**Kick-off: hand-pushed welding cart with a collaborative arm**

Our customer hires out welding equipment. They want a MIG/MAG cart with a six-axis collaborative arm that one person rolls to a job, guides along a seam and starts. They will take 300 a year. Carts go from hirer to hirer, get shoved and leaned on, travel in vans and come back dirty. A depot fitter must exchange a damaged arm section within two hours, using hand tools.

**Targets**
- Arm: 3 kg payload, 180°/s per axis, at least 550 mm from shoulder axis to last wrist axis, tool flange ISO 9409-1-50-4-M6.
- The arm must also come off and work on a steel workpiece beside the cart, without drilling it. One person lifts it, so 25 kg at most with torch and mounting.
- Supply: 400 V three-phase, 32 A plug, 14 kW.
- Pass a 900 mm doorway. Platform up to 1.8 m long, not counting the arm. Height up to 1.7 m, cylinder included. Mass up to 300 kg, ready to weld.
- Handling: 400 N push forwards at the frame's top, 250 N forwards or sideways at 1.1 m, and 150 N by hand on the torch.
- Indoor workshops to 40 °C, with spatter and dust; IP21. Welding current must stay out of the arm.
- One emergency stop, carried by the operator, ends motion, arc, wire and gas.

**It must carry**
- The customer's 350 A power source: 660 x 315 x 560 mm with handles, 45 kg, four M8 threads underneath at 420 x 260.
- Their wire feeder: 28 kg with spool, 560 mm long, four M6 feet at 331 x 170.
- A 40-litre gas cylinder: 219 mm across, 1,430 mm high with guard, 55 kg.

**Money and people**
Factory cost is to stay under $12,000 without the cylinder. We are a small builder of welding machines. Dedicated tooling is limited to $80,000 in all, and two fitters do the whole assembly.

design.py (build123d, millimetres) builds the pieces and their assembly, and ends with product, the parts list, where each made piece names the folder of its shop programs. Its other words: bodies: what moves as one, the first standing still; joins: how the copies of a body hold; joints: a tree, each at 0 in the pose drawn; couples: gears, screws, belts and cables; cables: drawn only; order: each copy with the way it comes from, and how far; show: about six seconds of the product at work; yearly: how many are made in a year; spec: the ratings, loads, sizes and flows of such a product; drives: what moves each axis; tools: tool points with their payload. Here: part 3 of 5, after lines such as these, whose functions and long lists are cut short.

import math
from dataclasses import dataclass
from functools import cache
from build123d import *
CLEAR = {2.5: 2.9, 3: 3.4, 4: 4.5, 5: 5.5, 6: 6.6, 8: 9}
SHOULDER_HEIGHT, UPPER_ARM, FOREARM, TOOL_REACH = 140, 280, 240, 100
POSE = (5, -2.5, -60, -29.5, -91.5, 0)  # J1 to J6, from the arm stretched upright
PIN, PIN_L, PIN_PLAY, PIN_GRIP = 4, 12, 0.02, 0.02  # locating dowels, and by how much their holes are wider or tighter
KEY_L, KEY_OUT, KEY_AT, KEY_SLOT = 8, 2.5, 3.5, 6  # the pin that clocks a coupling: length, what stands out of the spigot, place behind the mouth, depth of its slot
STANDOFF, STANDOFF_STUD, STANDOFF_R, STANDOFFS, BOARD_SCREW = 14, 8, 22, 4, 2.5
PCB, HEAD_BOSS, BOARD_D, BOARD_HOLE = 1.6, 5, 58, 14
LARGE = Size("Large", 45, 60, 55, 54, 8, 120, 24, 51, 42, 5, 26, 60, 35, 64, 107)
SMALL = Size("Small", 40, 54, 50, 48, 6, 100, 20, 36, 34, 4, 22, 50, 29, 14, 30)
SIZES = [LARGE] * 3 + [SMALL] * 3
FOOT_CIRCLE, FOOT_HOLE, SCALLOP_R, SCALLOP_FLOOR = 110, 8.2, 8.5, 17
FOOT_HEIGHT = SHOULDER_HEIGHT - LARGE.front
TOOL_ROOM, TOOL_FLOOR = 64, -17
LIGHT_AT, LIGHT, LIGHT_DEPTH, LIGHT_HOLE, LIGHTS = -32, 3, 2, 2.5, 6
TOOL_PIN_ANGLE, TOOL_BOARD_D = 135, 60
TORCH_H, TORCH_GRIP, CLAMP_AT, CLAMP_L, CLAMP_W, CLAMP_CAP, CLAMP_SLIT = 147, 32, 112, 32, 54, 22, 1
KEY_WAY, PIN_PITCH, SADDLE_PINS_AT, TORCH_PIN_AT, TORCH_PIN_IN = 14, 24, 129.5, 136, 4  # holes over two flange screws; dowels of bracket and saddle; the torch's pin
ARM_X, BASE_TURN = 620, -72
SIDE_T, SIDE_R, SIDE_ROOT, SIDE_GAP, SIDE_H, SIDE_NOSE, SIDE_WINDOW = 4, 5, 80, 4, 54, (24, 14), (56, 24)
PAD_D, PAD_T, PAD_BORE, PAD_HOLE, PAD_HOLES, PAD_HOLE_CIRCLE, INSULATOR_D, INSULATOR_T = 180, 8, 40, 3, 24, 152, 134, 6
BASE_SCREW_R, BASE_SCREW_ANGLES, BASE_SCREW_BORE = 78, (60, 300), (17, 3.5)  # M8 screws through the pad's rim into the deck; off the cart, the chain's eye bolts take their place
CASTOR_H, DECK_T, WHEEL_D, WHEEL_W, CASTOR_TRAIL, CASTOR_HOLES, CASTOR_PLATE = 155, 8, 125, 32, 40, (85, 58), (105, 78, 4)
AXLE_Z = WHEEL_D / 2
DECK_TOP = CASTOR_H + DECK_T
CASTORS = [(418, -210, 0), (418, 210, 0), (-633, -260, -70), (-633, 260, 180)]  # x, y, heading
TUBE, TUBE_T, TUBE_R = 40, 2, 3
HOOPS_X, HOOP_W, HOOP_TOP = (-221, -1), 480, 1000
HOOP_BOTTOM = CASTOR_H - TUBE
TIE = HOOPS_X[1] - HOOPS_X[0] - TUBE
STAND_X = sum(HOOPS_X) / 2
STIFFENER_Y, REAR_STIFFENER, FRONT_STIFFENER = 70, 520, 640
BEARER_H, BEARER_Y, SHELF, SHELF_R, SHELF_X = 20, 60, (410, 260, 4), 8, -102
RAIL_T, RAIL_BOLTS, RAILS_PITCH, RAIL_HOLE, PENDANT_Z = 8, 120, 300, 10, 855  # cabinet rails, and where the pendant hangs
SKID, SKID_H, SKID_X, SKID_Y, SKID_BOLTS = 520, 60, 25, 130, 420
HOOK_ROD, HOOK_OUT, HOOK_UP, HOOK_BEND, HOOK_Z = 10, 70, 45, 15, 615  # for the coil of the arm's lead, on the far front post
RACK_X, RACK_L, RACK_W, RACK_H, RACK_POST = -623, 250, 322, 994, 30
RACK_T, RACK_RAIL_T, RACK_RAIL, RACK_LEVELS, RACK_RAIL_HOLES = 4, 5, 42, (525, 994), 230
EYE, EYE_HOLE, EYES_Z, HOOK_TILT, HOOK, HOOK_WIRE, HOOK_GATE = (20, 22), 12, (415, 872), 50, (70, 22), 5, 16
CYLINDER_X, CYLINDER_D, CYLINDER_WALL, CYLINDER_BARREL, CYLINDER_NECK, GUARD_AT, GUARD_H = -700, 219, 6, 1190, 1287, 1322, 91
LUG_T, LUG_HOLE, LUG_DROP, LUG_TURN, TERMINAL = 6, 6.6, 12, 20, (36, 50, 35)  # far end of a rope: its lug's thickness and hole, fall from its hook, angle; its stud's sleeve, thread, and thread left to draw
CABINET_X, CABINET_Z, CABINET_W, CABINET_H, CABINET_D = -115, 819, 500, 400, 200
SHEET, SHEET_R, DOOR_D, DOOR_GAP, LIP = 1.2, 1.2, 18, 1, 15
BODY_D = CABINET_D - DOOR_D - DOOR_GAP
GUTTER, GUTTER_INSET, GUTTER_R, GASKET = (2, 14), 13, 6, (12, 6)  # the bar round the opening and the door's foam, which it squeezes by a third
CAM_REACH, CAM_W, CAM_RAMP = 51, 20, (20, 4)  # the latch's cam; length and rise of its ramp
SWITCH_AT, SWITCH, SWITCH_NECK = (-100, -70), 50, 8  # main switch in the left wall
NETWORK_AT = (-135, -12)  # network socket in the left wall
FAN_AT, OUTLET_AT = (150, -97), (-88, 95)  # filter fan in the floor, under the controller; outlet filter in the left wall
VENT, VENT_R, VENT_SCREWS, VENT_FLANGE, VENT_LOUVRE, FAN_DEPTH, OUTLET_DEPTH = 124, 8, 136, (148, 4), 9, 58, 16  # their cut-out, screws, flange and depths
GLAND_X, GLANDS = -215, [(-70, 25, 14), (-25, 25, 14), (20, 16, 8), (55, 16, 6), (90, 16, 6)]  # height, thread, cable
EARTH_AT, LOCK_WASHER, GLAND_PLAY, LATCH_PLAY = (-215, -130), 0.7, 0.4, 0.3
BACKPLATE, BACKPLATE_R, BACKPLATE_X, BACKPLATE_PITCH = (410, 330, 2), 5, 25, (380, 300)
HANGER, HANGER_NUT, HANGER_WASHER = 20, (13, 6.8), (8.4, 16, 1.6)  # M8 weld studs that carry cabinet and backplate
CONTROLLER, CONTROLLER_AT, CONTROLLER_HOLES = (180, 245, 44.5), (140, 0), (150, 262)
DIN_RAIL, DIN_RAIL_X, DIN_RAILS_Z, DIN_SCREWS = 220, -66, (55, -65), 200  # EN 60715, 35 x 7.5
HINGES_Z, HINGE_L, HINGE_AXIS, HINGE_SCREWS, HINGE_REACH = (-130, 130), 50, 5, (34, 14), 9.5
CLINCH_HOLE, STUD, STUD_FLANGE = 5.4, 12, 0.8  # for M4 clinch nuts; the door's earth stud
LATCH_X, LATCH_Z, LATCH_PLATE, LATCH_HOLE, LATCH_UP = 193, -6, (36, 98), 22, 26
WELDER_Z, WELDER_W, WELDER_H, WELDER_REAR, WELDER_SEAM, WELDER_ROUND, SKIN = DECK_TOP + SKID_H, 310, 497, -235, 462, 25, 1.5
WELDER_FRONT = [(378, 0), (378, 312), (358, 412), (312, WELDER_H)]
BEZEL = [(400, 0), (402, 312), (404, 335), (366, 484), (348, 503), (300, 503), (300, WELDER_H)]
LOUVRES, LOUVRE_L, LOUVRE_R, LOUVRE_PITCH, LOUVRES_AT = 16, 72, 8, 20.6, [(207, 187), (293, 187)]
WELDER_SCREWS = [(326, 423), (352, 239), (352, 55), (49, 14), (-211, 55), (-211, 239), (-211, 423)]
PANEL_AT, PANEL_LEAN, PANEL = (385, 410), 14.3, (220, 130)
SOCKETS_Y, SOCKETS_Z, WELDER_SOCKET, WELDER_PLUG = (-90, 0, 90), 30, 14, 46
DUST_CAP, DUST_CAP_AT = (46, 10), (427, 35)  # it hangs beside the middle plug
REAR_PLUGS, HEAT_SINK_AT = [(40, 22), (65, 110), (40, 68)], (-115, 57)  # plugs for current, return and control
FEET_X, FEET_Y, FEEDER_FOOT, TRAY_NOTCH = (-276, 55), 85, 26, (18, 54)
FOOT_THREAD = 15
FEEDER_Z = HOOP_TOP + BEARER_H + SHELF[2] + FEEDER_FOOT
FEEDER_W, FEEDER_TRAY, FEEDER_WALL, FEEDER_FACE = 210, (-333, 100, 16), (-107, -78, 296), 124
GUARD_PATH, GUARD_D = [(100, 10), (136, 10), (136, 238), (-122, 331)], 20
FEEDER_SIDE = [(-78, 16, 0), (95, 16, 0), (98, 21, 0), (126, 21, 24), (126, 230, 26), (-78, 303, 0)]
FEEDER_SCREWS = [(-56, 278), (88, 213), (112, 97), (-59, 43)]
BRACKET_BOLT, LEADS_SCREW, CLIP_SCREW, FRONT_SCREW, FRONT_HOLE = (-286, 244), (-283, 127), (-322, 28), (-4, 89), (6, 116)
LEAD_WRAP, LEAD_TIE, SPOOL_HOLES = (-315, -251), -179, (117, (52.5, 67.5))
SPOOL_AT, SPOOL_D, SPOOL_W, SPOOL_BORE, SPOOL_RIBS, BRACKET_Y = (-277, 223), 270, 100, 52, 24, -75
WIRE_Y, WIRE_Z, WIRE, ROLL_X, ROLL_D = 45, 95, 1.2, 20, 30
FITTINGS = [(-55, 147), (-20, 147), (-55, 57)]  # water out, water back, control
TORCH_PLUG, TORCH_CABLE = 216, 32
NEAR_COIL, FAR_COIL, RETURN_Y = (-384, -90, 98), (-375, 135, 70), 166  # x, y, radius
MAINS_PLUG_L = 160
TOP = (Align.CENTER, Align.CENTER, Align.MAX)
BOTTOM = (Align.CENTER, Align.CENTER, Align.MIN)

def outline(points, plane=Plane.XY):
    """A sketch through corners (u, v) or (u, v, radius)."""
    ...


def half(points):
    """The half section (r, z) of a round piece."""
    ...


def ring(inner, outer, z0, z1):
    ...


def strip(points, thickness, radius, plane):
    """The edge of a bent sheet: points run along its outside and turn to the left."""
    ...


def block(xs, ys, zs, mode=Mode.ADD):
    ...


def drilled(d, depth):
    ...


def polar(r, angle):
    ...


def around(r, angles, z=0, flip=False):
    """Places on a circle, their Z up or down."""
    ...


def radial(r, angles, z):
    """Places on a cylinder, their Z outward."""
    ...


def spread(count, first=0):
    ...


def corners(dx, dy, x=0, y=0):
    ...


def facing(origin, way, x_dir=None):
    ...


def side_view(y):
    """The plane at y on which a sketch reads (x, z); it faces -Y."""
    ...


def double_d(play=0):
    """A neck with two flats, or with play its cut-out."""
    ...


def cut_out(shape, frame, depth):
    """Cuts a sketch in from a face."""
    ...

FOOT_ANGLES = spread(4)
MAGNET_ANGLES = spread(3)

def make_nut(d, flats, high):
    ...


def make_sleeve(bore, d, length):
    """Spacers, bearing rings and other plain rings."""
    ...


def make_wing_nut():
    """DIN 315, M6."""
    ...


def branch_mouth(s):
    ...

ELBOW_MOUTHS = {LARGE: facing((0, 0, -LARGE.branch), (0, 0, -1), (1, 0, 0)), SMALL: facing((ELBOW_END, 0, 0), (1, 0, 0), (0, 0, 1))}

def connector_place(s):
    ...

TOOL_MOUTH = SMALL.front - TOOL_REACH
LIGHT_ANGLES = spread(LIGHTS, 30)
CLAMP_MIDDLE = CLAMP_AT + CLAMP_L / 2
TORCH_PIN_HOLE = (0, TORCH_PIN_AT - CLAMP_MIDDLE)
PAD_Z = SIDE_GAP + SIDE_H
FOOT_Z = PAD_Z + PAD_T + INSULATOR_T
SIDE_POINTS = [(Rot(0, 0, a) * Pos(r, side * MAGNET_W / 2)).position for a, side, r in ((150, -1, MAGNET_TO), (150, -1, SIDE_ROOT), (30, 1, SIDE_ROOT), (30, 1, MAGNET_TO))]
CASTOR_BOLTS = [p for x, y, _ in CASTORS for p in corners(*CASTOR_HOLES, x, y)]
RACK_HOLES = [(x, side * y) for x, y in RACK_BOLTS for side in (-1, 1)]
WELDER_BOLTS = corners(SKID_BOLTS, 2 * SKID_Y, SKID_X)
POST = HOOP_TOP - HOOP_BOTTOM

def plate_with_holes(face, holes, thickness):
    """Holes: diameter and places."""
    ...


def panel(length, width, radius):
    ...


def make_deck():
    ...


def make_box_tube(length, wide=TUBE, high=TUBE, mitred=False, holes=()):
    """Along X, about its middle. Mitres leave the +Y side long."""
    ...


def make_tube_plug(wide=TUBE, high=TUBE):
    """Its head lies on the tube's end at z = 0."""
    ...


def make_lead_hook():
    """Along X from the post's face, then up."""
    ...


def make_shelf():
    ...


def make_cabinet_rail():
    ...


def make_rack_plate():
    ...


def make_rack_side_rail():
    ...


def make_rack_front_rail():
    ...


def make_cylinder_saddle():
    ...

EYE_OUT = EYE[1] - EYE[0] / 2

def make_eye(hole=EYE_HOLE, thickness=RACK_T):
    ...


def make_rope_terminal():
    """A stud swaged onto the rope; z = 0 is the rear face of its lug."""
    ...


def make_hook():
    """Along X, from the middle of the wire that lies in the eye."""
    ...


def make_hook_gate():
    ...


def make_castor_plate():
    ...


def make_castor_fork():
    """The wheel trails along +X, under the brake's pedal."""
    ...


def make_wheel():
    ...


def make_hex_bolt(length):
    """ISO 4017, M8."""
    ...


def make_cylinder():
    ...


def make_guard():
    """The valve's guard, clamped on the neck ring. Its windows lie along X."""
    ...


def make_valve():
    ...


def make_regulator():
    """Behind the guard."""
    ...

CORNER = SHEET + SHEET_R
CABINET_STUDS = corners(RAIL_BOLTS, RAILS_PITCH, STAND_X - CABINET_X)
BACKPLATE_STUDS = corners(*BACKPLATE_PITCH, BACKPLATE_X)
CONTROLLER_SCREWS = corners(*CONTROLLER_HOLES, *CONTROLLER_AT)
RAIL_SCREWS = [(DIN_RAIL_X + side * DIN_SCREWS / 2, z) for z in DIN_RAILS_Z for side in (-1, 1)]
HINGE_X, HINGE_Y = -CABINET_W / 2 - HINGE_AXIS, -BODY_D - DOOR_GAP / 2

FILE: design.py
BODY_PILOTS, DOOR_PILOTS = ([(HINGE_Y + way * HINGE_REACH, z + side * pitch / 2) for z in HINGES_Z for side in (-1, 1)] for way, pitch in zip((1, -1), HINGE_SCREWS))
SPACER = STUD_FLANGE + HANGER_NUT[1]
PLATE_Y = -SHEET - SPACER - BACKPLATE[2]


def toward_door(x, y, z):
    return facing((x, y, z), (0, -1, 0), (1, 0, 0))


def hinge_pilots(places):
    with Locations(*[facing((-CABINET_W / 2, y, z), (-1, 0, 0)) for y, z in places]):
        drilled(CLINCH_HOLE, SHEET)


def left_wall(y, z):
    return facing((-CABINET_W / 2, y, z), (-1, 0, 0), (0, 1, 0))


VENT_HOLES = corners(VENT_SCREWS, VENT_SCREWS)
FAN_PLACE = Pos(-FAN_AT[0], FAN_AT[1])  # on the floor, which lies upside down


def vent_opening(frame):
    cut_out(panel(VENT, VENT, VENT_R), frame, SHEET)
    with Locations(*[frame * Pos(x, y) for x, y in VENT_HOLES]):
        drilled(CLINCH_HOLE, SHEET)


def make_filter(depth, fan=False):
    """Louvre, mat holder and finger guard, with or without a fan; z = 0 is the wall's outer face"""
    (side, flange), body = VENT_FLANGE, VENT - 2 * LATCH_PLAY
    with BuildPart() as unit:
        extrude(panel(side, side, 4), flange, dir=(0, 0, 1))
        extrude(panel(body, body, VENT_R), VENT_LOUVRE, dir=(0, 0, 1))
        extrude(panel(body, body, VENT_R), depth, dir=(0, 0, -1))
        cut_out(panel(body - 4, body - 4, VENT_R - 2), Pos(0, 0, flange), flange + depth - 2)
        with GridLocations(body / 2 - 2, 8, 2, 14):
            Box(body / 2 - 8, 5, 2 * (depth + VENT_LOUVRE), mode=Mode.SUBTRACT)
        with Locations(*[(x, y, flange) for x, y in VENT_HOLES]):
            drilled(CLEAR[4], flange)
        if fan:
            with Locations((0, 0, 2 - depth)):
                Cylinder(22, 34, align=BOTTOM)
            with Locations(*[Rot(0, 0, a) * Pos(38, 0, 22 - depth) * Rot(35, 0, 0) for a in spread(5)]):
                Box(36, 26, 1.5)
    return unit.part


def make_cabinet():
    """Back and sides in one, with a lip on each side. The left wall holds main switch, network socket and outlet filter"""
    w, h = CABINET_W / 2, CABINET_H / 2
    with BuildPart() as cabinet:
        extrude(strip([(w - LIP, -BODY_D), (w, -BODY_D), (w, 0), (-w, 0), (-w, -BODY_D), (LIP - w, -BODY_D)], SHEET, SHEET_R, Plane.XY), h - SHEET, both=True)
        for d, places in [(CLEAR[6], [EARTH_AT])] + [(thread + GLAND_PLAY, [(GLAND_X, z)]) for z, thread, _ in GLANDS]:
            with Locations(*[toward_door(x, -SHEET, z) for x, z in places]):
                drilled(d, SHEET)
        hinge_pilots(BODY_PILOTS)
        for place in (SWITCH_AT, NETWORK_AT):
            cut_out(double_d(LATCH_PLAY), left_wall(*place), SHEET)
        vent_opening(left_wall(*OUTLET_AT))
    return cabinet.part


END_LIP, RELIEF = CABINET_W / 2 - LIP - 1, (2, 4)  # half length of the lip; width and depth of the reliefs beside it


def make_cabinet_end(fan=False):
    """Roof or floor, with the lip between those of the sides; z = 0 is its outer face. The weld runs all round and fills the reliefs"""
    with BuildPart() as end:
        extrude(Pos(0, -BODY_D / 2) * panel(CABINET_W, BODY_D, CORNER), SHEET, dir=(0, 0, -1))
        block((-END_LIP - RELIEF[0], END_LIP + RELIEF[0]), (-BODY_D, RELIEF[1] - BODY_D), (-SHEET, 0), Mode.SUBTRACT)
        extrude(strip([(LIP - BODY_D, 0), (-BODY_D, 0), (-BODY_D, -LIP)], SHEET, SHEET_R, Plane.YZ), END_LIP, both=True)
        if fan:
            vent_opening(FAN_PLACE)
    return end.part


GUTTER_LINE = (CABINET_W - 2 * GUTTER_INSET, CABINET_H - 2 * GUTTER_INSET)


def make_frame(width, height, radius):
    """A frame on the gutter's middle line."""
    with BuildPart() as frame:
        with BuildSketch():
            RectangleRounded(GUTTER_LINE[0] + width, GUTTER_LINE[1] + width, radius + width / 2)
            RectangleRounded(GUTTER_LINE[0] - width, GUTTER_LINE[1] - width, radius - width / 2, mode=Mode.SUBTRACT)
        extrude(amount=height)
    return frame.part


def make_gutter():
    """It stands on the lips, inside the door's rim, and leads drips round the opening."""
    return make_frame(*GUTTER, GUTTER_R)


def make_gasket():
    return make_frame(*GASKET, GUTTER_R + 1)

def make_door():
    w, h, face, edge = CABINET_W / 2, CABINET_H / 2, -CABINET_D, DOOR_D - CABINET_D
    with BuildPart() as door:
        extrude(strip([(-w, edge), (-w, face), (w, face), (w, edge)], SHEET, SHEET_R, Plane.XY), h - CORNER, both=True)
        extrude(strip([(edge, h), (face, h), (face, -h), (edge, -h)], SHEET, SHEET_R, Plane.YZ), w - CORNER, both=True)
        cut_out(double_d(LATCH_PLAY), toward_door(LATCH_X, face, LATCH_Z + LATCH_UP), SHEET)
        hinge_pilots(DOOR_PILOTS)
    return door.part


def backplate_holes():
    shift = lambda places: [(x - BACKPLATE_X, z) for x, z in places]
    return [(CLEAR[8], shift(BACKPLATE_STUDS)), (CLINCH_HOLE, shift(CONTROLLER_SCREWS + RAIL_SCREWS))]


def make_backplate():
    return plate_with_holes(panel(*BACKPLATE[:2], BACKPLATE_R), backplate_holes(), BACKPLATE[2])


def make_hinge_leaf(way):
    """About the pin. Way 1 is the cabinet's leaf with the pin, -1 the door's."""
    knuckle, pitch = HINGE_AXIS - 0.5, HINGE_SCREWS[way < 0]
    with BuildPart() as leaf:
        block((HINGE_AXIS - 2.5, HINGE_AXIS), (way * 4.7, way * 15), (-HINGE_L / 2, HINGE_L / 2))
        for z0, z1 in [(-HINGE_L / 2, -12.54), (12.54, HINGE_L / 2)] if way > 0 else [(-12.5, 12.5)]:
            revolve(ring(0 if way > 0 else 4.08, 2 * knuckle, z0, z1))
            block((HINGE_AXIS - 2.5, HINGE_AXIS), (way * 1, way * 5), (z0, z1))
        if way > 0:
            Cylinder(2, HINGE_L)
        with Locations(*[facing((HINGE_AXIS - 2.5, way * HINGE_REACH, side * pitch / 2), (-1, 0, 0)) for side in (-1, 1)]):
            drilled(4.5, 2.5)
    return leaf.part


CAM_Z = BODY_D - SHEET - CABINET_D


def sector(r0, r1, a0, a1, z):
    with BuildSketch(Plane.XY.offset(z)) as sketch:
        Circle(r1)
        Circle(r0, mode=Mode.SUBTRACT)
        Polygon((0, 0), *[polar(2 * r1, a) for a in (a0, (a0 + a1) / 2, a1)], align=None, mode=Mode.INTERSECT)
    return sketch.sketch


def make_latch_plate():
    """z = 0 is the door's face; the origin lies on the spindle."""
    with BuildPart() as plate:
        with BuildSketch():
            with Locations((0, -LATCH_UP)):
                SlotOverall(LATCH_PLATE[1], LATCH_PLATE[0], rotation=90)
        extrude(amount=6)
        chamfer(plate.edges().group_by(Axis.Z)[-1], 3)
        extrude(double_d(), -CAM_Z - 0.1, dir=(0, 0, -1))
        Cylinder(6.04, 60, mode=Mode.SUBTRACT)
        extrude(sector(7, 10, 170, 280, 6), -3, mode=Mode.SUBTRACT)
    return plate.part


def make_latch_handle():
    with BuildPart() as handle:
        with BuildSketch(Plane.XY.offset(6.04)):
            with Locations((0, -LATCH_UP)):
                SlotOverall(LATCH_PLATE[1] - 22, 22, rotation=90)
        extrude(amount=8)
        chamfer(handle.edges().group_by(Axis.Z)[-1], 2)
        extrude(sector(7.2, 9.8, 170, 190, 6.04), -2.5)
        revolve(ring(0, 12, CAM_Z, 6.04))
        block((-4, 4), (-4, 4), (CAM_Z - 2.9, CAM_Z))
        with Locations(Pos(0, 0, CAM_Z - 2.9) * Rot(180, 0, 0)):
            drilled(5, 9)
        revolve(Pos(0, -44) * ring(11, 13, 13, 15), Axis((0, -44, 0), (0, 0, 1)), mode=Mode.SUBTRACT)
    return handle.part


def make_latch_cam():
    """The bent wing on its leading side draws the door onto the gasket."""
    side, tip, rise = CAM_W / 2, CAM_W / 2 + CAM_RAMP[0], CAM_RAMP[1]
    with BuildPart() as cam:
        with BuildSketch(Plane.YZ):
            Polygon((side, CAM_Z), (-side, CAM_Z), (-tip, CAM_Z - rise), (-tip, CAM_Z - rise - 3), (-side, CAM_Z - 3), (side, CAM_Z - 3), align=None)
        extrude(amount=CAM_REACH, both=True)
        with BuildSketch(Plane.XY.offset(CAM_Z)):
            Polygon((0, side), (0, -side), (CAM_W, -side), (tip, -tip), (2 * CAM_REACH, -tip), (2 * CAM_REACH, side), align=None)
            Circle(CAM_REACH, mode=Mode.INTERSECT)
            Circle(side)
            Rectangle(8.05, 8.05, mode=Mode.SUBTRACT)
        extrude(amount=10, both=True, mode=Mode.INTERSECT)
    return cam.part


def make_keys():
    """One key in the lock, and its twin on the ring."""
    with BuildPart() as keys:
        with Locations((0, -44, 14.04)):
            Box(2, 8, 8, align=BOTTOM)
        with BuildSketch(Plane.XY.offset(22)):
            with Locations((0, -50), (-8, -82)):
                Circle(9)
            with Locations((-4, -66)):
                Circle(12)
                Circle(10.5, mode=Mode.SUBTRACT)
            with Locations(Pos(-8, -98) * Rot(0, 0, 5)):
                Rectangle(6, 26)
        extrude(amount=2)
    return keys.part


def make_gland(thread, cable):
    with BuildPart() as gland:
        with BuildSketch():
            RegularPolygon(thread / 2 + 2, 6, major_radius=False)
        extrude(amount=4)
        revolve(half([(0, -8), (thread / 2, -8), (thread / 2, 6), (thread / 2 + 2, 6), (thread / 2 + 2, thread + 4), (thread / 2 - 1, thread + 9), (0, thread + 9)]))
        Cylinder(cable / 2 + 0.1, 100, mode=Mode.SUBTRACT)
    return gland.part


def make_din_rail():
    with BuildPart() as rail:
        side = [(13.5, 0), (13.5, 6.5), (17.5, 6.5), (17.5, 7.5), (12.5, 7.5), (12.5, 1)]
        extrude(outline(side + [(-y, z) for y, z in side[::-1]], Plane.YZ), DIN_RAIL / 2, both=True)
        with Locations((-DIN_SCREWS / 2, 0, 1), (DIN_SCREWS / 2, 0, 1)):
            drilled(CLEAR[4], 1)
    return rail.part


RAIL_GEAR = {  # places along the rail, rail, width, height, depth
    "Welder breaker": ([-147], 0, 54, 82, 72), "Welder contactor": ([-97], 0, 45, 78, 86), "Control breaker": ([-55], 0, 36, 82, 72), "Safety relay": ([-24], 0, 22, 99, 112), "Logic breaker": ([-2], 0, 18, 82, 72),
    "Brake chopper": ([26], 0, 35, 90, 110), "Terminals": ([-143], 1, 62, 50, 48), "Arm terminals": ([-90], 1, 40, 50, 48), "Contactor": ([-46, 0], 1, 45, 78, 86), "Arm breaker": ([33], 1, 18, 82, 72)}


def make_rail_gear(name):
    """A module whose foot clips round the rail."""
    width, height, depth = RAIL_GEAR[name][2:]
    side = [(17.5, 7.5), (17.5, 6.5), (16.5, 6.5), (16.5, 3), (height / 2, 3), (height / 2, 0.7 * depth), (height / 4, 0.7 * depth), (height / 4, depth)]
    with BuildPart() as gear:
        extrude(outline(side + [(-y, z) for y, z in side[::-1]], Plane.YZ), width / 2, both=True)
        block((4 - width / 2, width / 2 - 4), (0, 8), (depth, depth + 6))
    return gear.part


def make_main_switch():
    """z = 0 is the wall's outer face."""
    with BuildPart() as switch:
        with Locations((0, 0, -SHEET)):
            Box(SWITCH, SWITCH, SWITCH + 5 - SHEET, align=TOP)
        extrude(Pos(0, 0, -SHEET) * double_d(), SHEET + SWITCH_NECK, dir=(0, 0, 1))
    return switch.part


def make_switch_handle():
    with BuildPart() as handle:
        extrude(panel(SWITCH, SWITCH, 5), SWITCH_NECK + 3, dir=(0, 0, 1))
        extrude(panel(12, SWITCH - 8, 5), SWITCH_NECK + 16, dir=(0, 0, 1))
        with Locations((0, 0, SWITCH_NECK + 1)):
            drilled(LATCH_HOLE, SWITCH_NECK + 1)
    return handle.part


def make_controller():
    w, h, d = CONTROLLER
    with BuildPart() as controller:
        Box(w, h, d, align=BOTTOM)
        Box(w, CONTROLLER_HOLES[1] + 12, 1.5, align=BOTTOM)
        with Locations(*[(x, y, 1.5) for x, y in corners(*CONTROLLER_HOLES)]):
            drilled(CLEAR[4], 1.5)
        with Locations((0, 0, d)), GridLocations(1, 12, 1, 12):
            Box(w - 50, 4, 1.5, align=TOP, mode=Mode.SUBTRACT)
    return controller.part


BUTTON_BOX, PENDANT_MAGNET = (60, 136, 46), (32, 7)


def make_button_box():
    """The hand pendant: start, stop, reset and brake release. The pot magnet in its back holds it on a post or beside the work."""
    with BuildPart() as box:
        extrude(panel(*BUTTON_BOX[:2], 10), BUTTON_BOX[2], dir=(0, 0, 1))
        with Locations(*[(x, y, BUTTON_BOX[2]) for x, y in corners(26, 30, 0, -30)]):
            Cylinder(8, 3, align=BOTTOM)
        Cylinder(PENDANT_MAGNET[0] / 2, PENDANT_MAGNET[1], align=BOTTOM, mode=Mode.SUBTRACT)
    return box.part


def make_stop_button():
    with BuildPart() as button:
        revolve(half([(0, 0), (11, 0), (11, 10), (18, 11), (18, 20, 5), (0, 20)]))
    return button.part


# ================================================================ power source, bought whole
WELDER_Y = WELDER_W / 2
WELDER_BACK = WELDER_REAR - 22


def welder_side(front=None):
    """Its outline from the side, up to the bezel; or that of the bezel."""
    a, b, c, d = WELDER_FRONT
    with BuildSketch(Plane.XZ) as sketch:
        with BuildLine():
            Line(a, b)
            ThreePointArc(b, c, d)
            Polyline(d, *(front[::-1] if front else [(WELDER_REAR, WELDER_H), (WELDER_REAR, 0)]), a)
        make_face()
    return sketch.sketch


def welder_end(grow, top, x=0):
    w = WELDER_Y + grow
    return outline([(-w, -1), (w, -1), (w, top, WELDER_ROUND + grow), (-w, top, WELDER_ROUND + grow)], Plane.YZ.offset(x))


def make_welder_cover():
    with BuildPart() as cover:
        extrude(welder_side(), WELDER_W, both=True)
        extrude(welder_end(0, WELDER_H), 500, both=True, mode=Mode.INTERSECT)
        extrude(welder_end(-SKIN, WELDER_H - SKIN), 500, both=True, mode=Mode.SUBTRACT)
        split(bisect_by=Plane.XY.offset(WELDER_SEAM))
    return cover.part


@cache
def louvre():
    """A hood that stands out toward -Y and opens downward."""
    with BuildPart() as hood:
        with BuildSketch(Plane.XZ):
            SlotOverall(LOUVRE_L, 2 * LOUVRE_R)
            SlotOverall(LOUVRE_L - 2 * SKIN, 2 * (LOUVRE_R - SKIN), mode=Mode.SUBTRACT)
            split(bisect_by=Plane.XZ, keep=Keep.BOTTOM)
        revolve(axis=Axis.X, revolution_arc=90)
    return hood.part


@cache
def make_welder_near_side():
    places = [(x, z + (k - (LOUVRES - 1) / 2) * LOUVRE_PITCH) for x, z in LOUVRES_AT for k in range(LOUVRES)]
    with BuildPart() as side:
        extrude(Pos(0, -WELDER_Y) * welder_side(), SKIN, dir=(0, 1, 0))
        split(bisect_by=Plane.XY.offset(WELDER_SEAM - 0.6), keep=Keep.BOTTOM)
        with BuildSketch(side_view(-WELDER_Y)):
            with Locations(*[(x, z + 2.5) for x, z in places]):
                Rectangle(LOUVRE_L - 2 * LOUVRE_R, 5)
            with Locations(*WELDER_SCREWS):
                Circle(2.5)
        extrude(amount=-SKIN, mode=Mode.SUBTRACT)
        with Locations(*[(x, -WELDER_Y, z) for x, z in places]):
            add(louvre())
    return side.part


def make_welder_far_side():
    with BuildPart() as side:
        add(mirror(make_welder_near_side(), Plane.XZ, mode=Mode.PRIVATE))
    return side.part


WELDER_FLOOR, WELDER_DECK = 10, 250


def make_welder_chassis():
    """Floor, middle deck and two side frames."""
    inner = WELDER_Y - SKIN
    with BuildPart() as chassis:
        extrude(Pos(0, -inner) * welder_side(), 2 * inner, dir=(0, 1, 0))
        split(bisect_by=Plane.XY.offset(WELDER_SEAM + 8), keep=Keep.BOTTOM)
        block((-300, 400), (2 - inner, inner - 2), (2, WELDER_DECK - 2), Mode.SUBTRACT)
        block((-300, 400), (2 - inner, inner - 2), (WELDER_DECK, WELDER_H), Mode.SUBTRACT)
        for zs in ((26, WELDER_DECK - 20), (WELDER_DECK + 10, 400)):
            block((-195, 335), (-WELDER_W, WELDER_W), zs, Mode.SUBTRACT)
        with Locations(*[(x, y, WELDER_FLOOR) for x, y in WELDER_BOLTS]):
            Cylinder(10, WELDER_FLOOR, align=TOP)
            drilled(8, WELDER_FLOOR)
        with Locations(*[facing((x, 0, z), (0, 1, 0)) for x, z in WELDER_SCREWS]):
            Cylinder(2.5, WELDER_W, mode=Mode.SUBTRACT)
    return chassis.part


def welder_handle(x):
    with BuildPart() as handle:
        with BuildSketch(Plane.YZ.offset(x)):
            with Locations((0, BEZEL[4][1] - 8)):
                Ellipse(125, 62)
                Ellipse(92, 40, mode=Mode.SUBTRACT)
        extrude(amount=38)
        fillet(handle.edges().filter_by(GeomType.LINE, reverse=True), 6)
        split(bisect_by=Plane.XY.offset(BEZEL[4][1] - 2))
    return handle.part


PANEL_PLANE = Pos(PANEL_AT[0], 0, PANEL_AT[1]) * Rot(0, -PANEL_LEAN, 0) * facing((0, 0, 0), (1, 0, 0), (0, 1, 0))
PANEL_DEPTH = 7


def make_welder_front():
    with BuildPart() as front:
        extrude(welder_side(BEZEL), WELDER_W, both=True)
        extrude(welder_end(2, BEZEL[4][1]), 500, both=True, mode=Mode.INTERSECT)
        for side in (-1, 1):
            extrude(outline([(388, side * 160), (410, side * 160), (410, side * 120)]), 330, dir=(0, 0, 1), mode=Mode.SUBTRACT)
        add(welder_handle(308))
        extrude(PANEL_PLANE * Pos(0, 0, -PANEL_DEPTH) * panel(*PANEL, 8), 30, dir=Plane(PANEL_PLANE).z_dir, mode=Mode.SUBTRACT)
        with BuildSketch(Plane.YZ.offset(WELDER_FRONT[0][0])):
            with Locations((0, 180)), GridLocations(30, 18, 8, 13):
                Rectangle(22, 9)
        extrude(amount=40, mode=Mode.SUBTRACT)
        block((390, 410), (-118, 118), (6, 56), Mode.SUBTRACT)
    return front.part


def make_welder_rear():
    with BuildPart() as rear:
        extrude(welder_end(2, BEZEL[4][1], WELDER_REAR), WELDER_REAR - WELDER_BACK, dir=(-1, 0, 0))
        block((WELDER_REAR, WELDER_REAR + 26), (-125, 125), (WELDER_H, BEZEL[4][1]))
        split(bisect_by=Plane.XY)
        add(welder_handle(WELDER_BACK + 5))
        with BuildSketch(Plane.YZ.offset(WELDER_REAR)):
            with Locations((-50, 150)), GridLocations(70, 18, 2, 10):
                Rectangle(60, 9)
        extrude(amount=-40, mode=Mode.SUBTRACT)
    return rear.part


def make_welder_panel():
    with BuildPart() as face:
        extrude(panel(PANEL[0] - 1, PANEL[1] - 1, 8), 1.5, dir=(0, 0, 1))
    return face.part


def make_welder_display():
    with BuildPart() as display:
        with Locations((-78, 40, 1.5), (-28, 40, 1.5)):
            Box(44, 26, 1.5, align=BOTTOM)
        block((-56, -50), (30, 50), (1.5, 2))
    return display.part


def make_welder_knob():
    with BuildPart() as knob:
        revolve(half([(0, 1.5), (18, 1.5), (16, 24), (13, 26), (0, 26)]))
    return knob.part


def make_welder_socket(length):
    """A current socket, or with its plug."""
    with BuildPart() as socket:
        revolve(half([(0, 0), (18, 0), (18, length - 3), (15, length), (7, length), (7, length - 4), (0, length - 4)]))
    return socket.part


def make_dust_cap():
    """The socket's rubber cap, with its rim and pull tab; z = 0 lies against the plug."""
    d, high = DUST_CAP
    with BuildPart() as cap:
        revolve(half([(0, 0), (d / 2, 0), (d / 2, 3), (d / 2 - 4, 3), (d / 2 - 4, high, 1.5), (d / 2 - 8, high), (d / 2 - 8, high - 1), (0, high - 1)]))
        extrude(Rot(0, 0, -35) * Pos(d / 2 + 2, 0) * panel(14, 10, 3), 3, dir=(0, 0, 1))
    return cap.part


def make_transformer():
    """E-core and winding."""
    with BuildPart() as transformer:
        Box(130, 50, 130, align=BOTTOM)
        with Locations((0, 0, 20)):
            Cylinder(48, 90, align=BOTTOM)
    return transformer.part


def make_heat_sink():
    """Fins along the air's way, with the switch and rectifier modules on top."""
    with BuildPart() as sink:
        Box(200, 110, 120, align=BOTTOM)
        with GridLocations(1, 12, 1, 9):
            with Locations((0, 0, 4)):
                Box(200, 8, 102, align=BOTTOM, mode=Mode.SUBTRACT)
        with Locations((-50, 0, 120), (50, 0, 120)):
            Box(62, 94, 30, align=BOTTOM)
    return sink.part


def make_fan():
    with BuildPart() as fan:
        Box(200, 200, 50, align=BOTTOM)
        revolve(ring(70, 190, 4, 50), mode=Mode.SUBTRACT)
        for angle in spread(4):
            extrude(sector(35, 95, angle + 5, angle + 85, 0), 4, dir=(0, 0, 1), mode=Mode.SUBTRACT)
        with Locations(*[Rot(0, 0, a) * Pos(60, 0, 27) * Rot(35, 0, 0) for a in spread(5)]):
            Box(58, 44, 2)
    return fan.part


def make_welder_board():
    """Control board with the link capacitors."""
    with BuildPart() as board:
        with Locations((0, 0, 10)):
            Box(380, 220, PCB, align=BOTTOM)
        with GridLocations(350, 190, 2, 2):
            Cylinder(4, 10, align=BOTTOM)
        with Locations((-110, 0, 10)), GridLocations(56, 56, 2, 3):
            Cylinder(25, 90, align=BOTTOM)
        with Locations((90, 0, 10)), GridLocations(70, 90, 2, 2):
            Box(40, 30, 26, align=BOTTOM)
    return board.part


# ================================================================ wire feeder, bought whole
FEEDER_Y = FEEDER_W / 2
BETWEEN = FEEDER_Y - GUARD_D - 0.5
DRIVE_Y = WIRE_Y - 12
FRAME_SCREWS = [facing((BRACKET_BOLT[0], BRACKET_Y, BRACKET_BOLT[1]), (0, -1, 0)), *[facing((x, BRACKET_Y - 4, z), (0, -1, 0)) for x, z in (LEADS_SCREW, CLIP_SCREW)],
                facing((FEEDER_FACE, *FRONT_SCREW), (1, 0, 0)), *[Pos(x, y, 3) for x in FEET_X for y in (-FEET_Y, FEET_Y)]]


def make_feeder_frame():
    """Tray, rear wall, front plate and the spool's bracket."""
    x0, x1, high = FEEDER_TRAY
    sx, sz = SPOOL_AT
    with BuildPart() as frame:
        block((x0, x1), (-FEEDER_Y, FEEDER_Y), (0, high))
        block((x0 + 3, x1 - 3), (3 - FEEDER_Y, FEEDER_Y - 3), (3, high), Mode.SUBTRACT)
        for x in FEET_X:
            root, mouth = (width / 2 for width in TRAY_NOTCH)
            extrude(outline([(x - root, 3), (x + root, 3), (x + mouth, high), (x - mouth, high)], Plane.XZ), FEEDER_W, both=True, mode=Mode.SUBTRACT)
        block(FEEDER_WALL[:2], (-FEEDER_Y, FEEDER_Y), (3, FEEDER_WALL[2]))
        block((FEEDER_WALL[0] + 3, FEEDER_WALL[1]), (3 - FEEDER_Y, FEEDER_Y - 3), (high, FEEDER_WALL[2] - 3), Mode.SUBTRACT)
        block((FEEDER_WALL[0], FEEDER_WALL[1]), (WIRE_Y - 20, WIRE_Y + 20), (WIRE_Z - 25, WIRE_Z + 15), Mode.SUBTRACT)
        block((x1 - 3, FEEDER_FACE), (-BETWEEN, BETWEEN), (0, 3))
        block((FEEDER_FACE - 2, FEEDER_FACE), (-BETWEEN, BETWEEN), (0, 195))
        extrude(outline([(x0 + 3, 3), (-222, 3), (-236, 165, 10), (FEEDER_WALL[0], 165), (FEEDER_WALL[0], 263), (x0 + 3, 263, 28)], side_view(BRACKET_Y)), 4, dir=(0, 1, 0))
        with Locations(*[(x, BRACKET_Y, 95) for x in (-307, -257)]):
            Box(14, 8, 140)
        with Locations((-185, BRACKET_Y - 13, 205)):  # torch rest
            Cylinder(17, 56, align=BOTTOM)
            Cylinder(14, 56, align=BOTTOM, mode=Mode.SUBTRACT)
        with Locations(facing((sx, BRACKET_Y + 4, sz), (0, 1, 0))):  # spindle of the hub
            Cylinder(10, SPOOL_W + 36, align=BOTTOM)
        with Locations(facing((sx, BRACKET_Y + SPOOL_W + 34, sz), (0, 1, 0))):
            Cylinder(15, 6, align=BOTTOM)
        with Locations(facing((FEEDER_FACE, WIRE_Y, WIRE_Z), (1, 0, 0))):
            drilled(6, 2)
        with Locations(*[facing((FEEDER_WALL[1] - 6, -FEEDER_Y, z), (0, -1, 0)) for z in (39, 102, 137)]):
            drilled(5, 3)
        with Locations(*FRAME_SCREWS, facing((FEEDER_FACE, *FRONT_HOLE), (1, 0, 0))):
            drilled(6, 4)
    return frame.part


def make_feeder_guard():
    """One tube: up the front, along the slope, and across as the handle."""
    y = FEEDER_Y - GUARD_D / 2
    path = [(x, -y, z) for x, z in GUARD_PATH] + [(x, y, z) for x, z in GUARD_PATH[::-1]]
    with BuildPart() as guard:
        with BuildLine() as line:
            FilletPolyline(*path, radius=30)
        with BuildSketch(Plane(path[0], z_dir=(1, 0, 0))):
            Circle(GUARD_D / 2)
        sweep(path=line.wire())
    return guard.part


def make_feeder_side():
    with BuildPart() as side:
        extrude(outline(FEEDER_SIDE, Plane.XZ), SKIN, dir=(0, 1, 0))
        with Locations(*[facing((x, SKIN, z), (0, 1, 0)) for x, z in FEEDER_SCREWS]):
            drilled(5, SKIN)
    return side.part


def make_feeder_hood():
    top = [(FEEDER_FACE + 16, 195), (FEEDER_FACE + 16, 243, 22), (20, 291, 150), (-35, 316, 40), (FEEDER_WALL[1] - 8, 322)]
    under = [(FEEDER_WALL[1] - 8, FEEDER_WALL[2]), (FEEDER_WALL[1], FEEDER_WALL[2]), (-70, 314), (-35, 311), (20, 286), (FEEDER_FACE + 4, 241), (FEEDER_FACE + 12, 225), (FEEDER_FACE + 12, 199), (FEEDER_FACE - 2, 199), (FEEDER_FACE - 2, 195)]
    with BuildPart() as hood:
        extrude(outline(top + under, Plane.XZ), BETWEEN, both=True)
    return hood.part


def make_feeder_strap():
    """The flat strap on the spool's bracket, with its bolts."""
    with BuildPart() as strap:
        extrude(side_view(BRACKET_Y) * Pos(-305, 198) * panel(106, 30, 9), 4, dir=(0, -1, 0))
        with BuildSketch(side_view(BRACKET_Y - 4)):
            with Locations((-317, 198), (-264, 198)):
                RegularPolygon(9, 6)
        extrude(amount=8)
        with Locations(facing((-346, BRACKET_Y - 4, 198), (0, -1, 0))):
            drilled(9, 4)
    return strap.part


LEADS_AT, CLIP_AT = (BRACKET_Y - 24, 88), (BRACKET_Y - 14, 45)


def make_lead_clamp(screw, at, bore):
    """A P-clip under its screw on the spool's bracket."""
    x, z = screw
    with BuildPart() as clamp:
        with Locations(facing((x, *at), (1, 0, 0))):
            Cylinder(bore / 2 + 2, 14)
            Cylinder(bore / 2, 14, mode=Mode.SUBTRACT)
        block((x - 7, x + 7), (BRACKET_Y - 4, BRACKET_Y), (min(z - 8, at[1] - 4), max(z + 8, at[1] + 4)))
        with Locations(facing((x, BRACKET_Y - 4, z), (0, -1, 0))):
            drilled(6, 4)
    return clamp.part


def make_feeder_foot():
    with BuildPart() as foot:
        Cylinder(11, FEEDER_FOOT, align=TOP)
        with Locations(Pos(0, 0, -FEEDER_FOOT) * Rot(180, 0, 0)):
            drilled(6, FOOT_THREAD)
    return foot.part


def make_fitting(d, length):
    """A quick coupling or plug on the feeder's front."""
    with BuildPart() as fitting:
        with BuildSketch():
            RegularPolygon(d / 2 + 2, 6)
        extrude(amount=8)
        revolve(half([(0, 8), (d / 2 - 2, 8), (d / 2 - 2, 14), (d / 2, 14), (d / 2, length - 4), (d / 2 - 3, length), (0, length)]))
    return fitting.part


def make_control_plug():
    """Its two shells are held by three screws."""
    with BuildPart() as plug:
        add(make_fitting(26, 62))
        with Locations(*[Rot(0, 0, turn) * facing((13, 0, z), (1, 0, 0)) for turn, z in ((120, 20), (60, 20), (90, 50))]):
            drilled(5, 2)
            with Locations((0, 0, -2)):
                Cylinder(2, 1.5, align=BOTTOM)
    return plug.part


def make_euro_socket():
    """Z points forward from the front plate; M33 x 2 for the torch's nut."""
    with BuildPart() as socket:
        revolve(half([(1.5, 0), (19, 0), (19, 8), (13, 8), (13, 40), (16.5, 40), (16.5, 54), (1.5, 54)]))
    return socket.part


def make_torch_plug():
    """The torch lead's nut, housing and ribbed kink guard."""
    ribs = [p for z in (100, 135, 170) for p in ((19, z), (22, z + 1), (22, z + 5), (19, z + 6))]
    with BuildPart() as plug:
        revolve(half([(16.5, 0), (22, 0), (22, 24), (21, 26), (21, 88), (19, 90), *ribs, (19, 203), (22, 204), (22, TORCH_PLUG - 4), (17, TORCH_PLUG), (0, TORCH_PLUG), (0, 14), (16.5, 14)]))
        with Locations((0, 0, 150), Pos(0, 0, 150) * Rot(0, 0, 90)):
            Box(43, 4, 110)
        block((-7, 7), (18, 48), (8, 30))
    return plug.part


def make_spool_hub():
    """Z is the spool's axis, from its middle. Its friction brake is."""
    w = SPOOL_W / 2
    with BuildPart() as hub:
        revolve(half([(10.04, -w - 20.9), (45, -w - 20.9), (45, -w), (SPOOL_BORE / 2 - 0.3, -w), (SPOOL_BORE / 2 - 0.3, w + 18), (16, w + 18), (16, w + 8.9), (10.04, w + 8.9)]))
    return hub.part


def make_spool_nut():
    with BuildPart() as nut:
        revolve(half([(SPOOL_BORE / 2 - 0.3, 0), (38, 0), (38, 22), (0, 22), (0, 19), (SPOOL_BORE / 2 - 0.3, 19)]))
        with PolarLocations(46, 6):
            Cylinder(12, 44, mode=Mode.SUBTRACT)
    return nut.part


def make_spool():
    r, w, b = SPOOL_D / 2, SPOOL_W / 2, SPOOL_BORE / 2
    side = [(b, w), (b + 5, w), (b + 5, w - 5), (58, w - 5), (58, w), (62, w), (62, w - 3), (r - 3, w - 3), (r - 3, w), (r, w), (r, w - 6), (70, w - 6)]
    with BuildPart() as spool:
        revolve(half(side + [(x, -z) for x, z in side[::-1]]))
        with Locations((0, 0, w - 2), (0, 0, 2 - w)), PolarLocations((r + 59) / 2, SPOOL_RIBS):
            Box(r - 63, 2, 3)
        with Locations(*around(*SPOOL_HOLES, w)):  # for the wire's end
            drilled(5, SPOOL_W)
    return spool.part


WIRE_COIL = SPOOL_D - 16


def make_wire_coil():
    return make_sleeve(140, WIRE_COIL, SPOOL_W - 12)


def make_feed_motor():
    """Gearmotor and drive plate with the wire's guides."""
    roll_z = WIRE_Z - (ROLL_D + WIRE) / 2
    with BuildPart() as motor:
        block((ROLL_X - 55, ROLL_X + 55), (DRIVE_Y - 8, DRIVE_Y), (3, WIRE_Z + 45))
        block((ROLL_X - 40, ROLL_X + 40), (DRIVE_Y - 75, DRIVE_Y - 8), (45, 115))
        with Locations((ROLL_X - 15, DRIVE_Y - 45, 115)):
            Cylinder(34, 115, align=BOTTOM)
        for x0, x1 in ((ROLL_X - 55, ROLL_X - 30), (ROLL_X + 30, ROLL_X + 55)):
            block((x0, x1), (DRIVE_Y, WIRE_Y + 10), (WIRE_Z - 10, WIRE_Z + 10))
        with Locations(facing((ROLL_X + 55, WIRE_Y, WIRE_Z), (1, 0, 0))):
            Cylinder(9, FEEDER_FACE - 2 - ROLL_X - 55, align=BOTTOM)
            Cylinder(1.5, 300, mode=Mode.SUBTRACT)
        with Locations(facing((ROLL_X, DRIVE_Y, roll_z), (0, 1, 0))):
            drilled(10.08, 30)
        with Locations(facing((ROLL_X, DRIVE_Y - 24, roll_z), (0, 1, 0))):
            drilled(16, 6.1)
    return motor.part


def make_feed_roll():
    """On the gearbox's shaft; z = 0 is the drive plate's face."""
    with BuildPart() as roll:
        revolve(half([(0, -30), (7.9, -30), (7.9, -24.04), (5, -24.04), (5, 6), (ROLL_D / 2, 6), (ROLL_D / 2, 18), (11, 18), (11, 30), (0, 30)]))
    return roll.part


def make_pressure_arm():
    """Arm, pressure roll and tension knob."""
    roll_z = WIRE_Z + (ROLL_D + WIRE) / 2
    with BuildPart() as arm:
        block((ROLL_X - 55, ROLL_X + 50), (DRIVE_Y, DRIVE_Y + 5), (roll_z - 4, roll_z + 14))
        with Locations(facing((ROLL_X, DRIVE_Y + 5, roll_z), (0, 1, 0))):
            Cylinder(ROLL_D / 2, 13, align=BOTTOM)
        with Locations((ROLL_X - 44, WIRE_Y, WIRE_Z + 10)):
            Cylinder(8, 26, align=BOTTOM)
        with Locations((ROLL_X - 44, WIRE_Y, WIRE_Z + 36)):
            Cylinder(11, 40, align=BOTTOM)
    return arm.part


def make_gas_valve():
    with BuildPart() as valve:
        Box(45, 24, 22, align=BOTTOM)
        Cylinder(14, 55, align=BOTTOM)
    return valve.part


def make_return_clamp():
    with BuildPart() as clamp:
        extrude(outline([(0, 0), (170, 0), (170, 8), (110, 14), (170, 44), (164, 50), (80, 26), (20, 30), (0, 14)], Plane.XZ), 14, both=True)
    return clamp.part


def make_mains_plug():
    """IEC 60309, 32 A, five poles."""
    with BuildPart() as plug:
        revolve(half([(0, 0), (15, 0), (18, 25), (36, 55), (36, MAINS_PLUG_L - 45), (31.7, MAINS_PLUG_L - 45), (31.7, MAINS_PLUG_L), (28, MAINS_PLUG_L), (28, MAINS_PLUG_L - 45), (0, MAINS_PLUG_L - 45)]))
    return plug.part


# ================================================================ where things stand
BASE = Pos(ARM_X, 0, DECK_TOP) * Rot(0, 0, BASE_TURN)
FOOT = BASE * Pos(0, 0, FOOT_Z)
FLIP = Rot(180, 0, 0)


def arm_frames():
    """The place of each joint's housing, and of its output."""
    offset = LARGE.front + LARGE.branch
    wrist = facing((0, 0, SMALL.front + SMALL.branch), (-1, 0, 0), (0, 0, -1))
    turn = [Rot(0, 0, q) for q in POSE]
    out1 = FOOT * Pos(0, 0, SHOULDER_HEIGHT) * FLIP
    j1 = out1 * Rot(0, 0, BASE_TURN - 90) * turn[0].inverse()
    out2 = j1 * facing((offset, 0, 0), (-1, 0, 0), (0, 0, -1))
    j2 = out2 * turn[1].inverse()
    j3 = j2 * Pos(UPPER_ARM, 0, 0) * Rot(0, 0, 180)
    out3 = j3 * Rot(0, 0, 180) * turn[2]
    j4 = out3 * Pos(FOREARM, 0, offset) * Rot(0, 180, 0)
    j5 = j4 * turn[3] * wrist
    j6 = j5 * turn[4] * wrist
    return [j1, j2, j3, j4, j5, j6], [out1, out2, out3, j4 * turn[3], j5 * turn[4], j6 * turn[5]], out3 * Pos(0, 0, offset)


JOINT, OUTPUT, ELBOW = arm_frames()
REAR = [j * Pos(0, 0, s.rear) * FLIP for j, s in zip(JOINT, SIZES)]
TAIL = [j * Pos(0, 0, s.tail) * FLIP for j, s in zip(JOINT, SIZES)]
BRANCH = [j * branch_mouth(s) for j, s in zip(JOINT, SIZES)]
TUBE_REAR = [o * Pos(0, 0, s.rear) * FLIP for o, s in zip(OUTPUT, SIZES)]
CONNECTORS = [r * connector_place(s) for r, s in zip(REAR, SIZES)]
TOOL = OUTPUT[5] * Pos(0, 0, TOOL_REACH)
TORCH = TOOL * Pos(-TORCH_H, 0, 0)
CLAMP = TORCH * facing((0, 0, CLAMP_MIDDLE), (-1, 0, 0), (0, -1, 0))
TORCH_PIN = CLAMP * Pos(*TORCH_PIN_HOLE, TORCH_PIN_IN - TORCH_GRIP / 2 - PIN_L)
TOOL_BOARD = TOOL * Pos(0, 0, TOOL_FLOOR - STANDOFF - PCB)
LIGHT_PIPES = [TOOL * p for p in radial(TOOL_BOARD_D / 2 + 0.5, LIGHT_ANGLES, LIGHT_AT + LIGHT / 2)]
SOCKETS = [(FOOT * Pos(0, 0, FOOT_HEIGHT), LARGE, "cart"), (BRANCH[0], LARGE, "shoulder"), (BRANCH[1], LARGE, "upper arm"), (ELBOW * ELBOW_MOUTHS[LARGE], LARGE, "forearm"), (BRANCH[2], LARGE, "upper arm"),
           (ELBOW * ELBOW_MOUTHS[SMALL], SMALL, "forearm"), (BRANCH[3], SMALL, "forearm"), (BRANCH[4], SMALL, "wrist 1"), (BRANCH[5], SMALL, "wrist 2"), (TOOL * Pos(0, 0, TOOL_MOUTH) * FLIP, SMALL, "tool")]
KEY_PINS = [mouth * radial(s.bore / 2 + KEY_OUT - KEY_L, [0], -KEY_AT)[0] for mouth, s, _ in SOCKETS]
MAGNETS = [BASE * Rot(0, 0, a) for a in MAGNET_ANGLES]
FOOT_BOLTS = [FOOT * p for p in around(FOOT_CIRCLE / 2, FOOT_ANGLES, SCALLOP_FLOOR)]
BASE_SCREWS = [BASE * p for p in around(BASE_SCREW_R, BASE_SCREW_ANGLES, PAD_Z + PAD_T - BASE_SCREW_BORE[1])]
SIDES = [m * Rot(0, 0, -30) * Pos(0, 0, SIDE_GAP) for m in MAGNETS]
BULKHEAD = BASE * Pos(0, 0, PAD_Z + PAD_T) * Rot(0, 0, -90)
ARM_SOCKET = SIDES[1] * facing((0, SIDE_POINTS[1].Y + SIDE_T, SIDE_H / 2), (0, 1, 0), (1, 0, 0))
LEAD_HOOK = Pos(HOOPS_X[1], HOOP_W / 2, HOOK_Z) * Rot(0, 0, 90)
SWIVELS = [Pos(x, y, 0) * Rot(0, 0, heading) for x, y, heading in CASTORS]
AXLES = [p * facing((CASTOR_TRAIL, 0, AXLE_Z), (0, 1, 0)) for p in SWIVELS]

RACK = Pos(RACK_X, 0, DECK_TOP + RACK_T)
UNDER_DECK = HOOP_BOTTOM + TUBE / 2
RACK_POSTS = [RACK * Pos(x, y) for x, y in corners(RACK_L - RACK_POST, RACK_W - RACK_POST)]


def tube_ends(xs, y, z):
    """The rear ends of a pair of tubes along X, then their front ends."""
    return [facing((x, side * y, z), (end, 0, 0), (0, 1, 0)) for end, x in zip((-1, 1), xs) for side in (-1, 1)]


TUBE_ENDS = {"Stiffener plug": tube_ends((HOOPS_X[0] - TUBE / 2 - REAR_STIFFENER, HOOPS_X[1] + TUBE / 2 + FRONT_STIFFENER), STIFFENER_Y, UNDER_DECK),
             "Bearer plug": tube_ends((HOOPS_X[0] - TUBE / 2, HOOPS_X[1] + TUBE / 2), BEARER_Y, HOOP_TOP + BEARER_H / 2),
             "Rail plug": tube_ends((SKID_X - SKID / 2, SKID_X + SKID / 2), SKID_Y, DECK_TOP + SKID_H / 2), "Rack plug": [p * Pos(0, 0, RACK_H) for p in RACK_POSTS]}
EYES = [RACK * facing((5 - RACK_L / 2, -RACK_W / 2, z), (0, -1, 0), (1, 0, 0)) * Rot(0, 0, HOOK_TILT) for z in EYES_Z]
HOOKS = [p * Pos(EYE_HOLE / 2 - HOOK_WIRE / 2 - 0.6, 0, EYE_OUT) for p in EYES]
LUG_AT = (RACK_X - RACK_L / 2, RACK_W / 2 - TUBE_R - 1)  # behind the far rear post, square to the rope
LUGS = [Pos(*LUG_AT, round((hook * Pos(HOOK[0], 0, 0)).position.Z) - LUG_DROP) * Rot(0, 0, -LUG_TURN) * facing((0, -LUG_T, 0), (0, 1, 0), (0, 0, -1)) for hook in HOOKS]
TERMINALS = [lug * Pos(0, EYE_OUT) for lug in LUGS]
CYLINDER = Pos(CYLINDER_X, 0, DECK_TOP + RACK_T)
GUARD = CYLINDER * Pos(0, 0, GUARD_AT) * Rot(0, 0, 33)
CABINET = Pos(CABINET_X, -HOOP_W / 2, CABINET_Z)
HINGES = [CABINET * Pos(HINGE_X, HINGE_Y, z) for z in HINGES_Z]
LATCH = CABINET * toward_door(LATCH_X, -CABINET_D, LATCH_Z + LATCH_UP)
GEAR = {name: [CABINET * toward_door(x, PLATE_Y, DIN_RAILS_Z[rail]) for x in xs] for name, (xs, rail, *_) in RAIL_GEAR.items()}
MAIN_SWITCH, NETWORK = CABINET * left_wall(*SWITCH_AT), CABINET * left_wall(*NETWORK_AT)
CABINET_FLOOR = CABINET * Rot(0, 180, 0) * Pos(0, 0, CABINET_H / 2)
VENTS = [CABINET * left_wall(*OUTLET_AT), CABINET_FLOOR * FAN_PLACE]
VENT_SEATS = [vent * Pos(x, y) for vent in VENTS for x, y in VENT_HOLES]
OUTER_STUDS = [CABINET * facing((x, 0, z), (0, 1, 0)) for x, z in CABINET_STUDS]
INNER_STUDS = [CABINET * toward_door(x, -SHEET, z) for x, z in BACKPLATE_STUDS]
GLAND_PLACES = [CABINET * facing((GLAND_X, 0, z), (0, 1, 0)) for z, _, _ in GLANDS]
EARTH = CABINET * toward_door(EARTH_AT[0], -SHEET, EARTH_AT[1])
DOOR_EARTH = CABINET * facing((EARTH_AT[0], SHEET - CABINET_D, EARTH_AT[1]), (0, 1, 0))
EARTH_SEATS = [EARTH, DOOR_EARTH * Pos(0, 0, STUD_FLANGE)]
CLINCH_NUTS = [CABINET * facing((x, -SHEET - SPACER, z), (0, 1, 0)) for x, z in RAIL_SCREWS + CONTROLLER_SCREWS] + [CABINET * facing((SHEET - CABINET_W / 2, y, z), (1, 0, 0)) for y, z in BODY_PILOTS + DOOR_PILOTS]
CLINCH_NUTS += [p * Pos(0, 0, -SHEET) * FLIP for p in VENT_SEATS]
BUTTONS = facing((HOOPS_X[0], HOOP_W / 2, PENDANT_Z), (0, 1, 0), (-1, 0, 0))
WELDER = Pos(0, 0, WELDER_Z)
WELDER_PANEL = WELDER * PANEL_PLANE * Pos(0, 0, -PANEL_DEPTH)
WELDER_SOCKETS = [WELDER * facing((390, y, SOCKETS_Z), (1, 0, 0)) for y in SOCKETS_Y]
WELDER_PLUGS = [WELDER * facing((WELDER_BACK, y, z), (-1, 0, 0)) for y, z in REAR_PLUGS]
FEEDER = Pos(0, 0, FEEDER_Z)
SPOOL = FEEDER * facing((SPOOL_AT[0], 0, SPOOL_AT[1]), (0, 1, 0))
FEED_ROLL = FEEDER * facing((ROLL_X, DRIVE_Y, WIRE_Z - (ROLL_D + WIRE) / 2), (0, 1, 0))
EURO = FEEDER * facing((FEEDER_FACE, WIRE_Y, WIRE_Z), (1, 0, 0), (0, 1, 0))
FITTING_PLACES = [FEEDER * facing((FEEDER_FACE, y, z), (1, 0, 0)) for y, z in FITTINGS]
RETURN_CLAMP = Pos(230, RETURN_Y, DECK_TOP) * Rot(0, 0, 180)
MAINS_PLUG = Pos(*NEAR_COIL[:2], DECK_TOP + MAINS_PLUG_L) * FLIP

if __name__ == "__main__":
    def each(make, frames):
        """Copies of one piece."""
        piece = make() if callable(make) else make
        return [frame * piece for frame in frames]

    L, S = slice(0, 3), slice(3, 6)
    joints = list(zip(JOINT, SIZES))
    outputs = list(zip(OUTPUT, SIZES))
    bearings = [j * Pos(0, 0, z) for j, s in joints for z in (s.front_bearing, s.rear_bearing)]
    post_y, post_z = (HOOP_W - TUBE) / 2, (HOOP_TOP + HOOP_BOTTOM) / 2
    sides = (-1, 1)

    assembly = Compound(children=[
        Pos(0, 0, CASTOR_H) * make_deck(),  # Deck-1
        *each(make_box_tube(POST, mitred=True), [facing((x, side * post_y, post_z), (-side, 0, 0), (0, 0, 1)) for x in HOOPS_X for side in sides]),  # Post
        *each(make_box_tube(HOOP_W, mitred=True), [facing((x, 0, post_z + side * (POST - TUBE) / 2), (side, 0, 0), (0, 1, 0)) for side in sides for x in HOOPS_X]),  # Cross tube
        *each(make_box_tube(TIE), [Pos(STAND_X, side * STIFFENER_Y, UNDER_DECK) for side in sides]),  # Tie
        *each(make_box_tube(REAR_STIFFENER), [Pos(HOOPS_X[0] - (TUBE + REAR_STIFFENER) / 2, side * STIFFENER_Y, UNDER_DECK) for side in sides]),  # Rear stiffener
        *each(make_box_tube(FRONT_STIFFENER), [Pos(HOOPS_X[1] + (TUBE + FRONT_STIFFENER) / 2, side * STIFFENER_Y, UNDER_DECK) for side in sides]),  # Front stiffener
        *each(make_box_tube(TIE + 2 * TUBE, high=BEARER_H), [Pos(STAND_X, side * BEARER_Y, HOOP_TOP + BEARER_H / 2) for side in sides]),  # Shelf bearer
        *each(make_box_tube(SKID, high=SKID_H, holes=(-SKID_BOLTS / 2, SKID_BOLTS / 2)), [Pos(SKID_X, side * SKID_Y, DECK_TOP + SKID_H / 2) for side in sides]),  # Welder rail
        Pos(SHELF_X, 0, HOOP_TOP + BEARER_H) * make_shelf(),  # Shelf-1
        LEAD_HOOK * make_lead_hook(),  # Lead hook-1
        *each(make_cabinet_rail, [facing((STAND_X, -HOOP_W / 2, CABINET_Z + side * RAILS_PITCH / 2), (0, 1, 0), (1, 0, 0)) for side in sides]),  # Cabinet rail
        *each(make_tube_plug, TUBE_ENDS["Stiffener plug"]),  # Stiffener plug
        *each(make_tube_plug(high=BEARER_H), TUBE_ENDS["Bearer plug"]),  # Bearer plug
        *each(make_tube_plug(high=SKID_H), TUBE_ENDS["Rail plug"]),  # Rail plug
        *each(make_castor_plate, [Pos(x, y, 0) for x, y, _ in CASTORS]),  # Castor plate
        *each(make_castor_fork, SWIVELS),  # Castor fork
        *each(make_wheel, AXLES),  # Castor wheel
        *each(make_hex_bolt(12), [*[Pos(x, y, CASTOR_H - CASTOR_PLATE[2]) * FLIP for x, y in CASTOR_BOLTS], *[RACK * Pos(x, y) for x, y in RACK_HOLES]]),  # Deck bolt

        RACK * Pos(0, 0, -RACK_T) * make_rack_plate(),  # Rack plate-1
        *each(make_box_tube(RACK_H, RACK_POST, RACK_POST), [p * Pos(0, 0, RACK_H / 2) * Rot(0, 90, 0) for p in RACK_POSTS]),  # Rack post
        *each(make_tube_plug(RACK_POST, RACK_POST), TUBE_ENDS["Rack plug"]),  # Rack plug
        *each(make_rack_side_rail, [RACK * facing((0, side * RACK_W / 2, z - RACK_RAIL / 2), (0, side, 0), (1, 0, 0)) for side in sides for z in RACK_LEVELS]),  # Rack side rail
        *each(make_rack_front_rail, [RACK * facing((RACK_L / 2, 0, z - RACK_RAIL / 2), (1, 0, 0), (0, 1, 0)) for z in RACK_LEVELS]),  # Rack front rail
        *each(make_cylinder_saddle, [RACK * Pos(0, 0, z - RACK_RAIL) for z in RACK_LEVELS]),  # Cylinder saddle
        *each(make_eye, [p * Rot(90, 0, 0) * Pos(0, 0, -RACK_T / 2) for p in EYES]),  # Eye
        *each(make_eye(LUG_HOLE, LUG_T), LUGS),  # Rope lug
        *each(make_rope_terminal, TERMINALS),  # Rope terminal
        *each(make_nut(6, 10, 3), [p * FLIP for p in TERMINALS]),  # Rope lock nut
        *each(make_wing_nut, [p * Pos(0, 0, LUG_T) for p in TERMINALS]),  # Rope wing nut
        *each(make_hook, HOOKS),  # Snap hook
        *each(make_hook_gate, HOOKS),  # Hook gate
        CYLINDER * make_cylinder(),  # Gas cylinder-1
        GUARD * make_guard(),  # Valve guard-1
        GUARD * make_valve(),  # Cylinder valve-1
        GUARD * make_regulator(),  # Regulator-1

        CABINET * make_cabinet(),  # Cabinet-1
        CABINET * Pos(0, 0, CABINET_H / 2) * make_cabinet_end(),  # Cabinet end-1
        CABINET_FLOOR * make_cabinet_end(fan=True),  # Cabinet floor-1
        CABINET * toward_door(0, -BODY_D, 0) * make_gutter(),  # Gutter-1
        CABINET * make_door(),  # Door-1
        CABINET * toward_door(0, SHEET + GASKET[1] - CABINET_D, 0) * make_gasket(),  # Door gasket-1
        CABINET * toward_door(BACKPLATE_X, -SHEET - SPACER, 0) * make_backplate(),  # Backplate-1
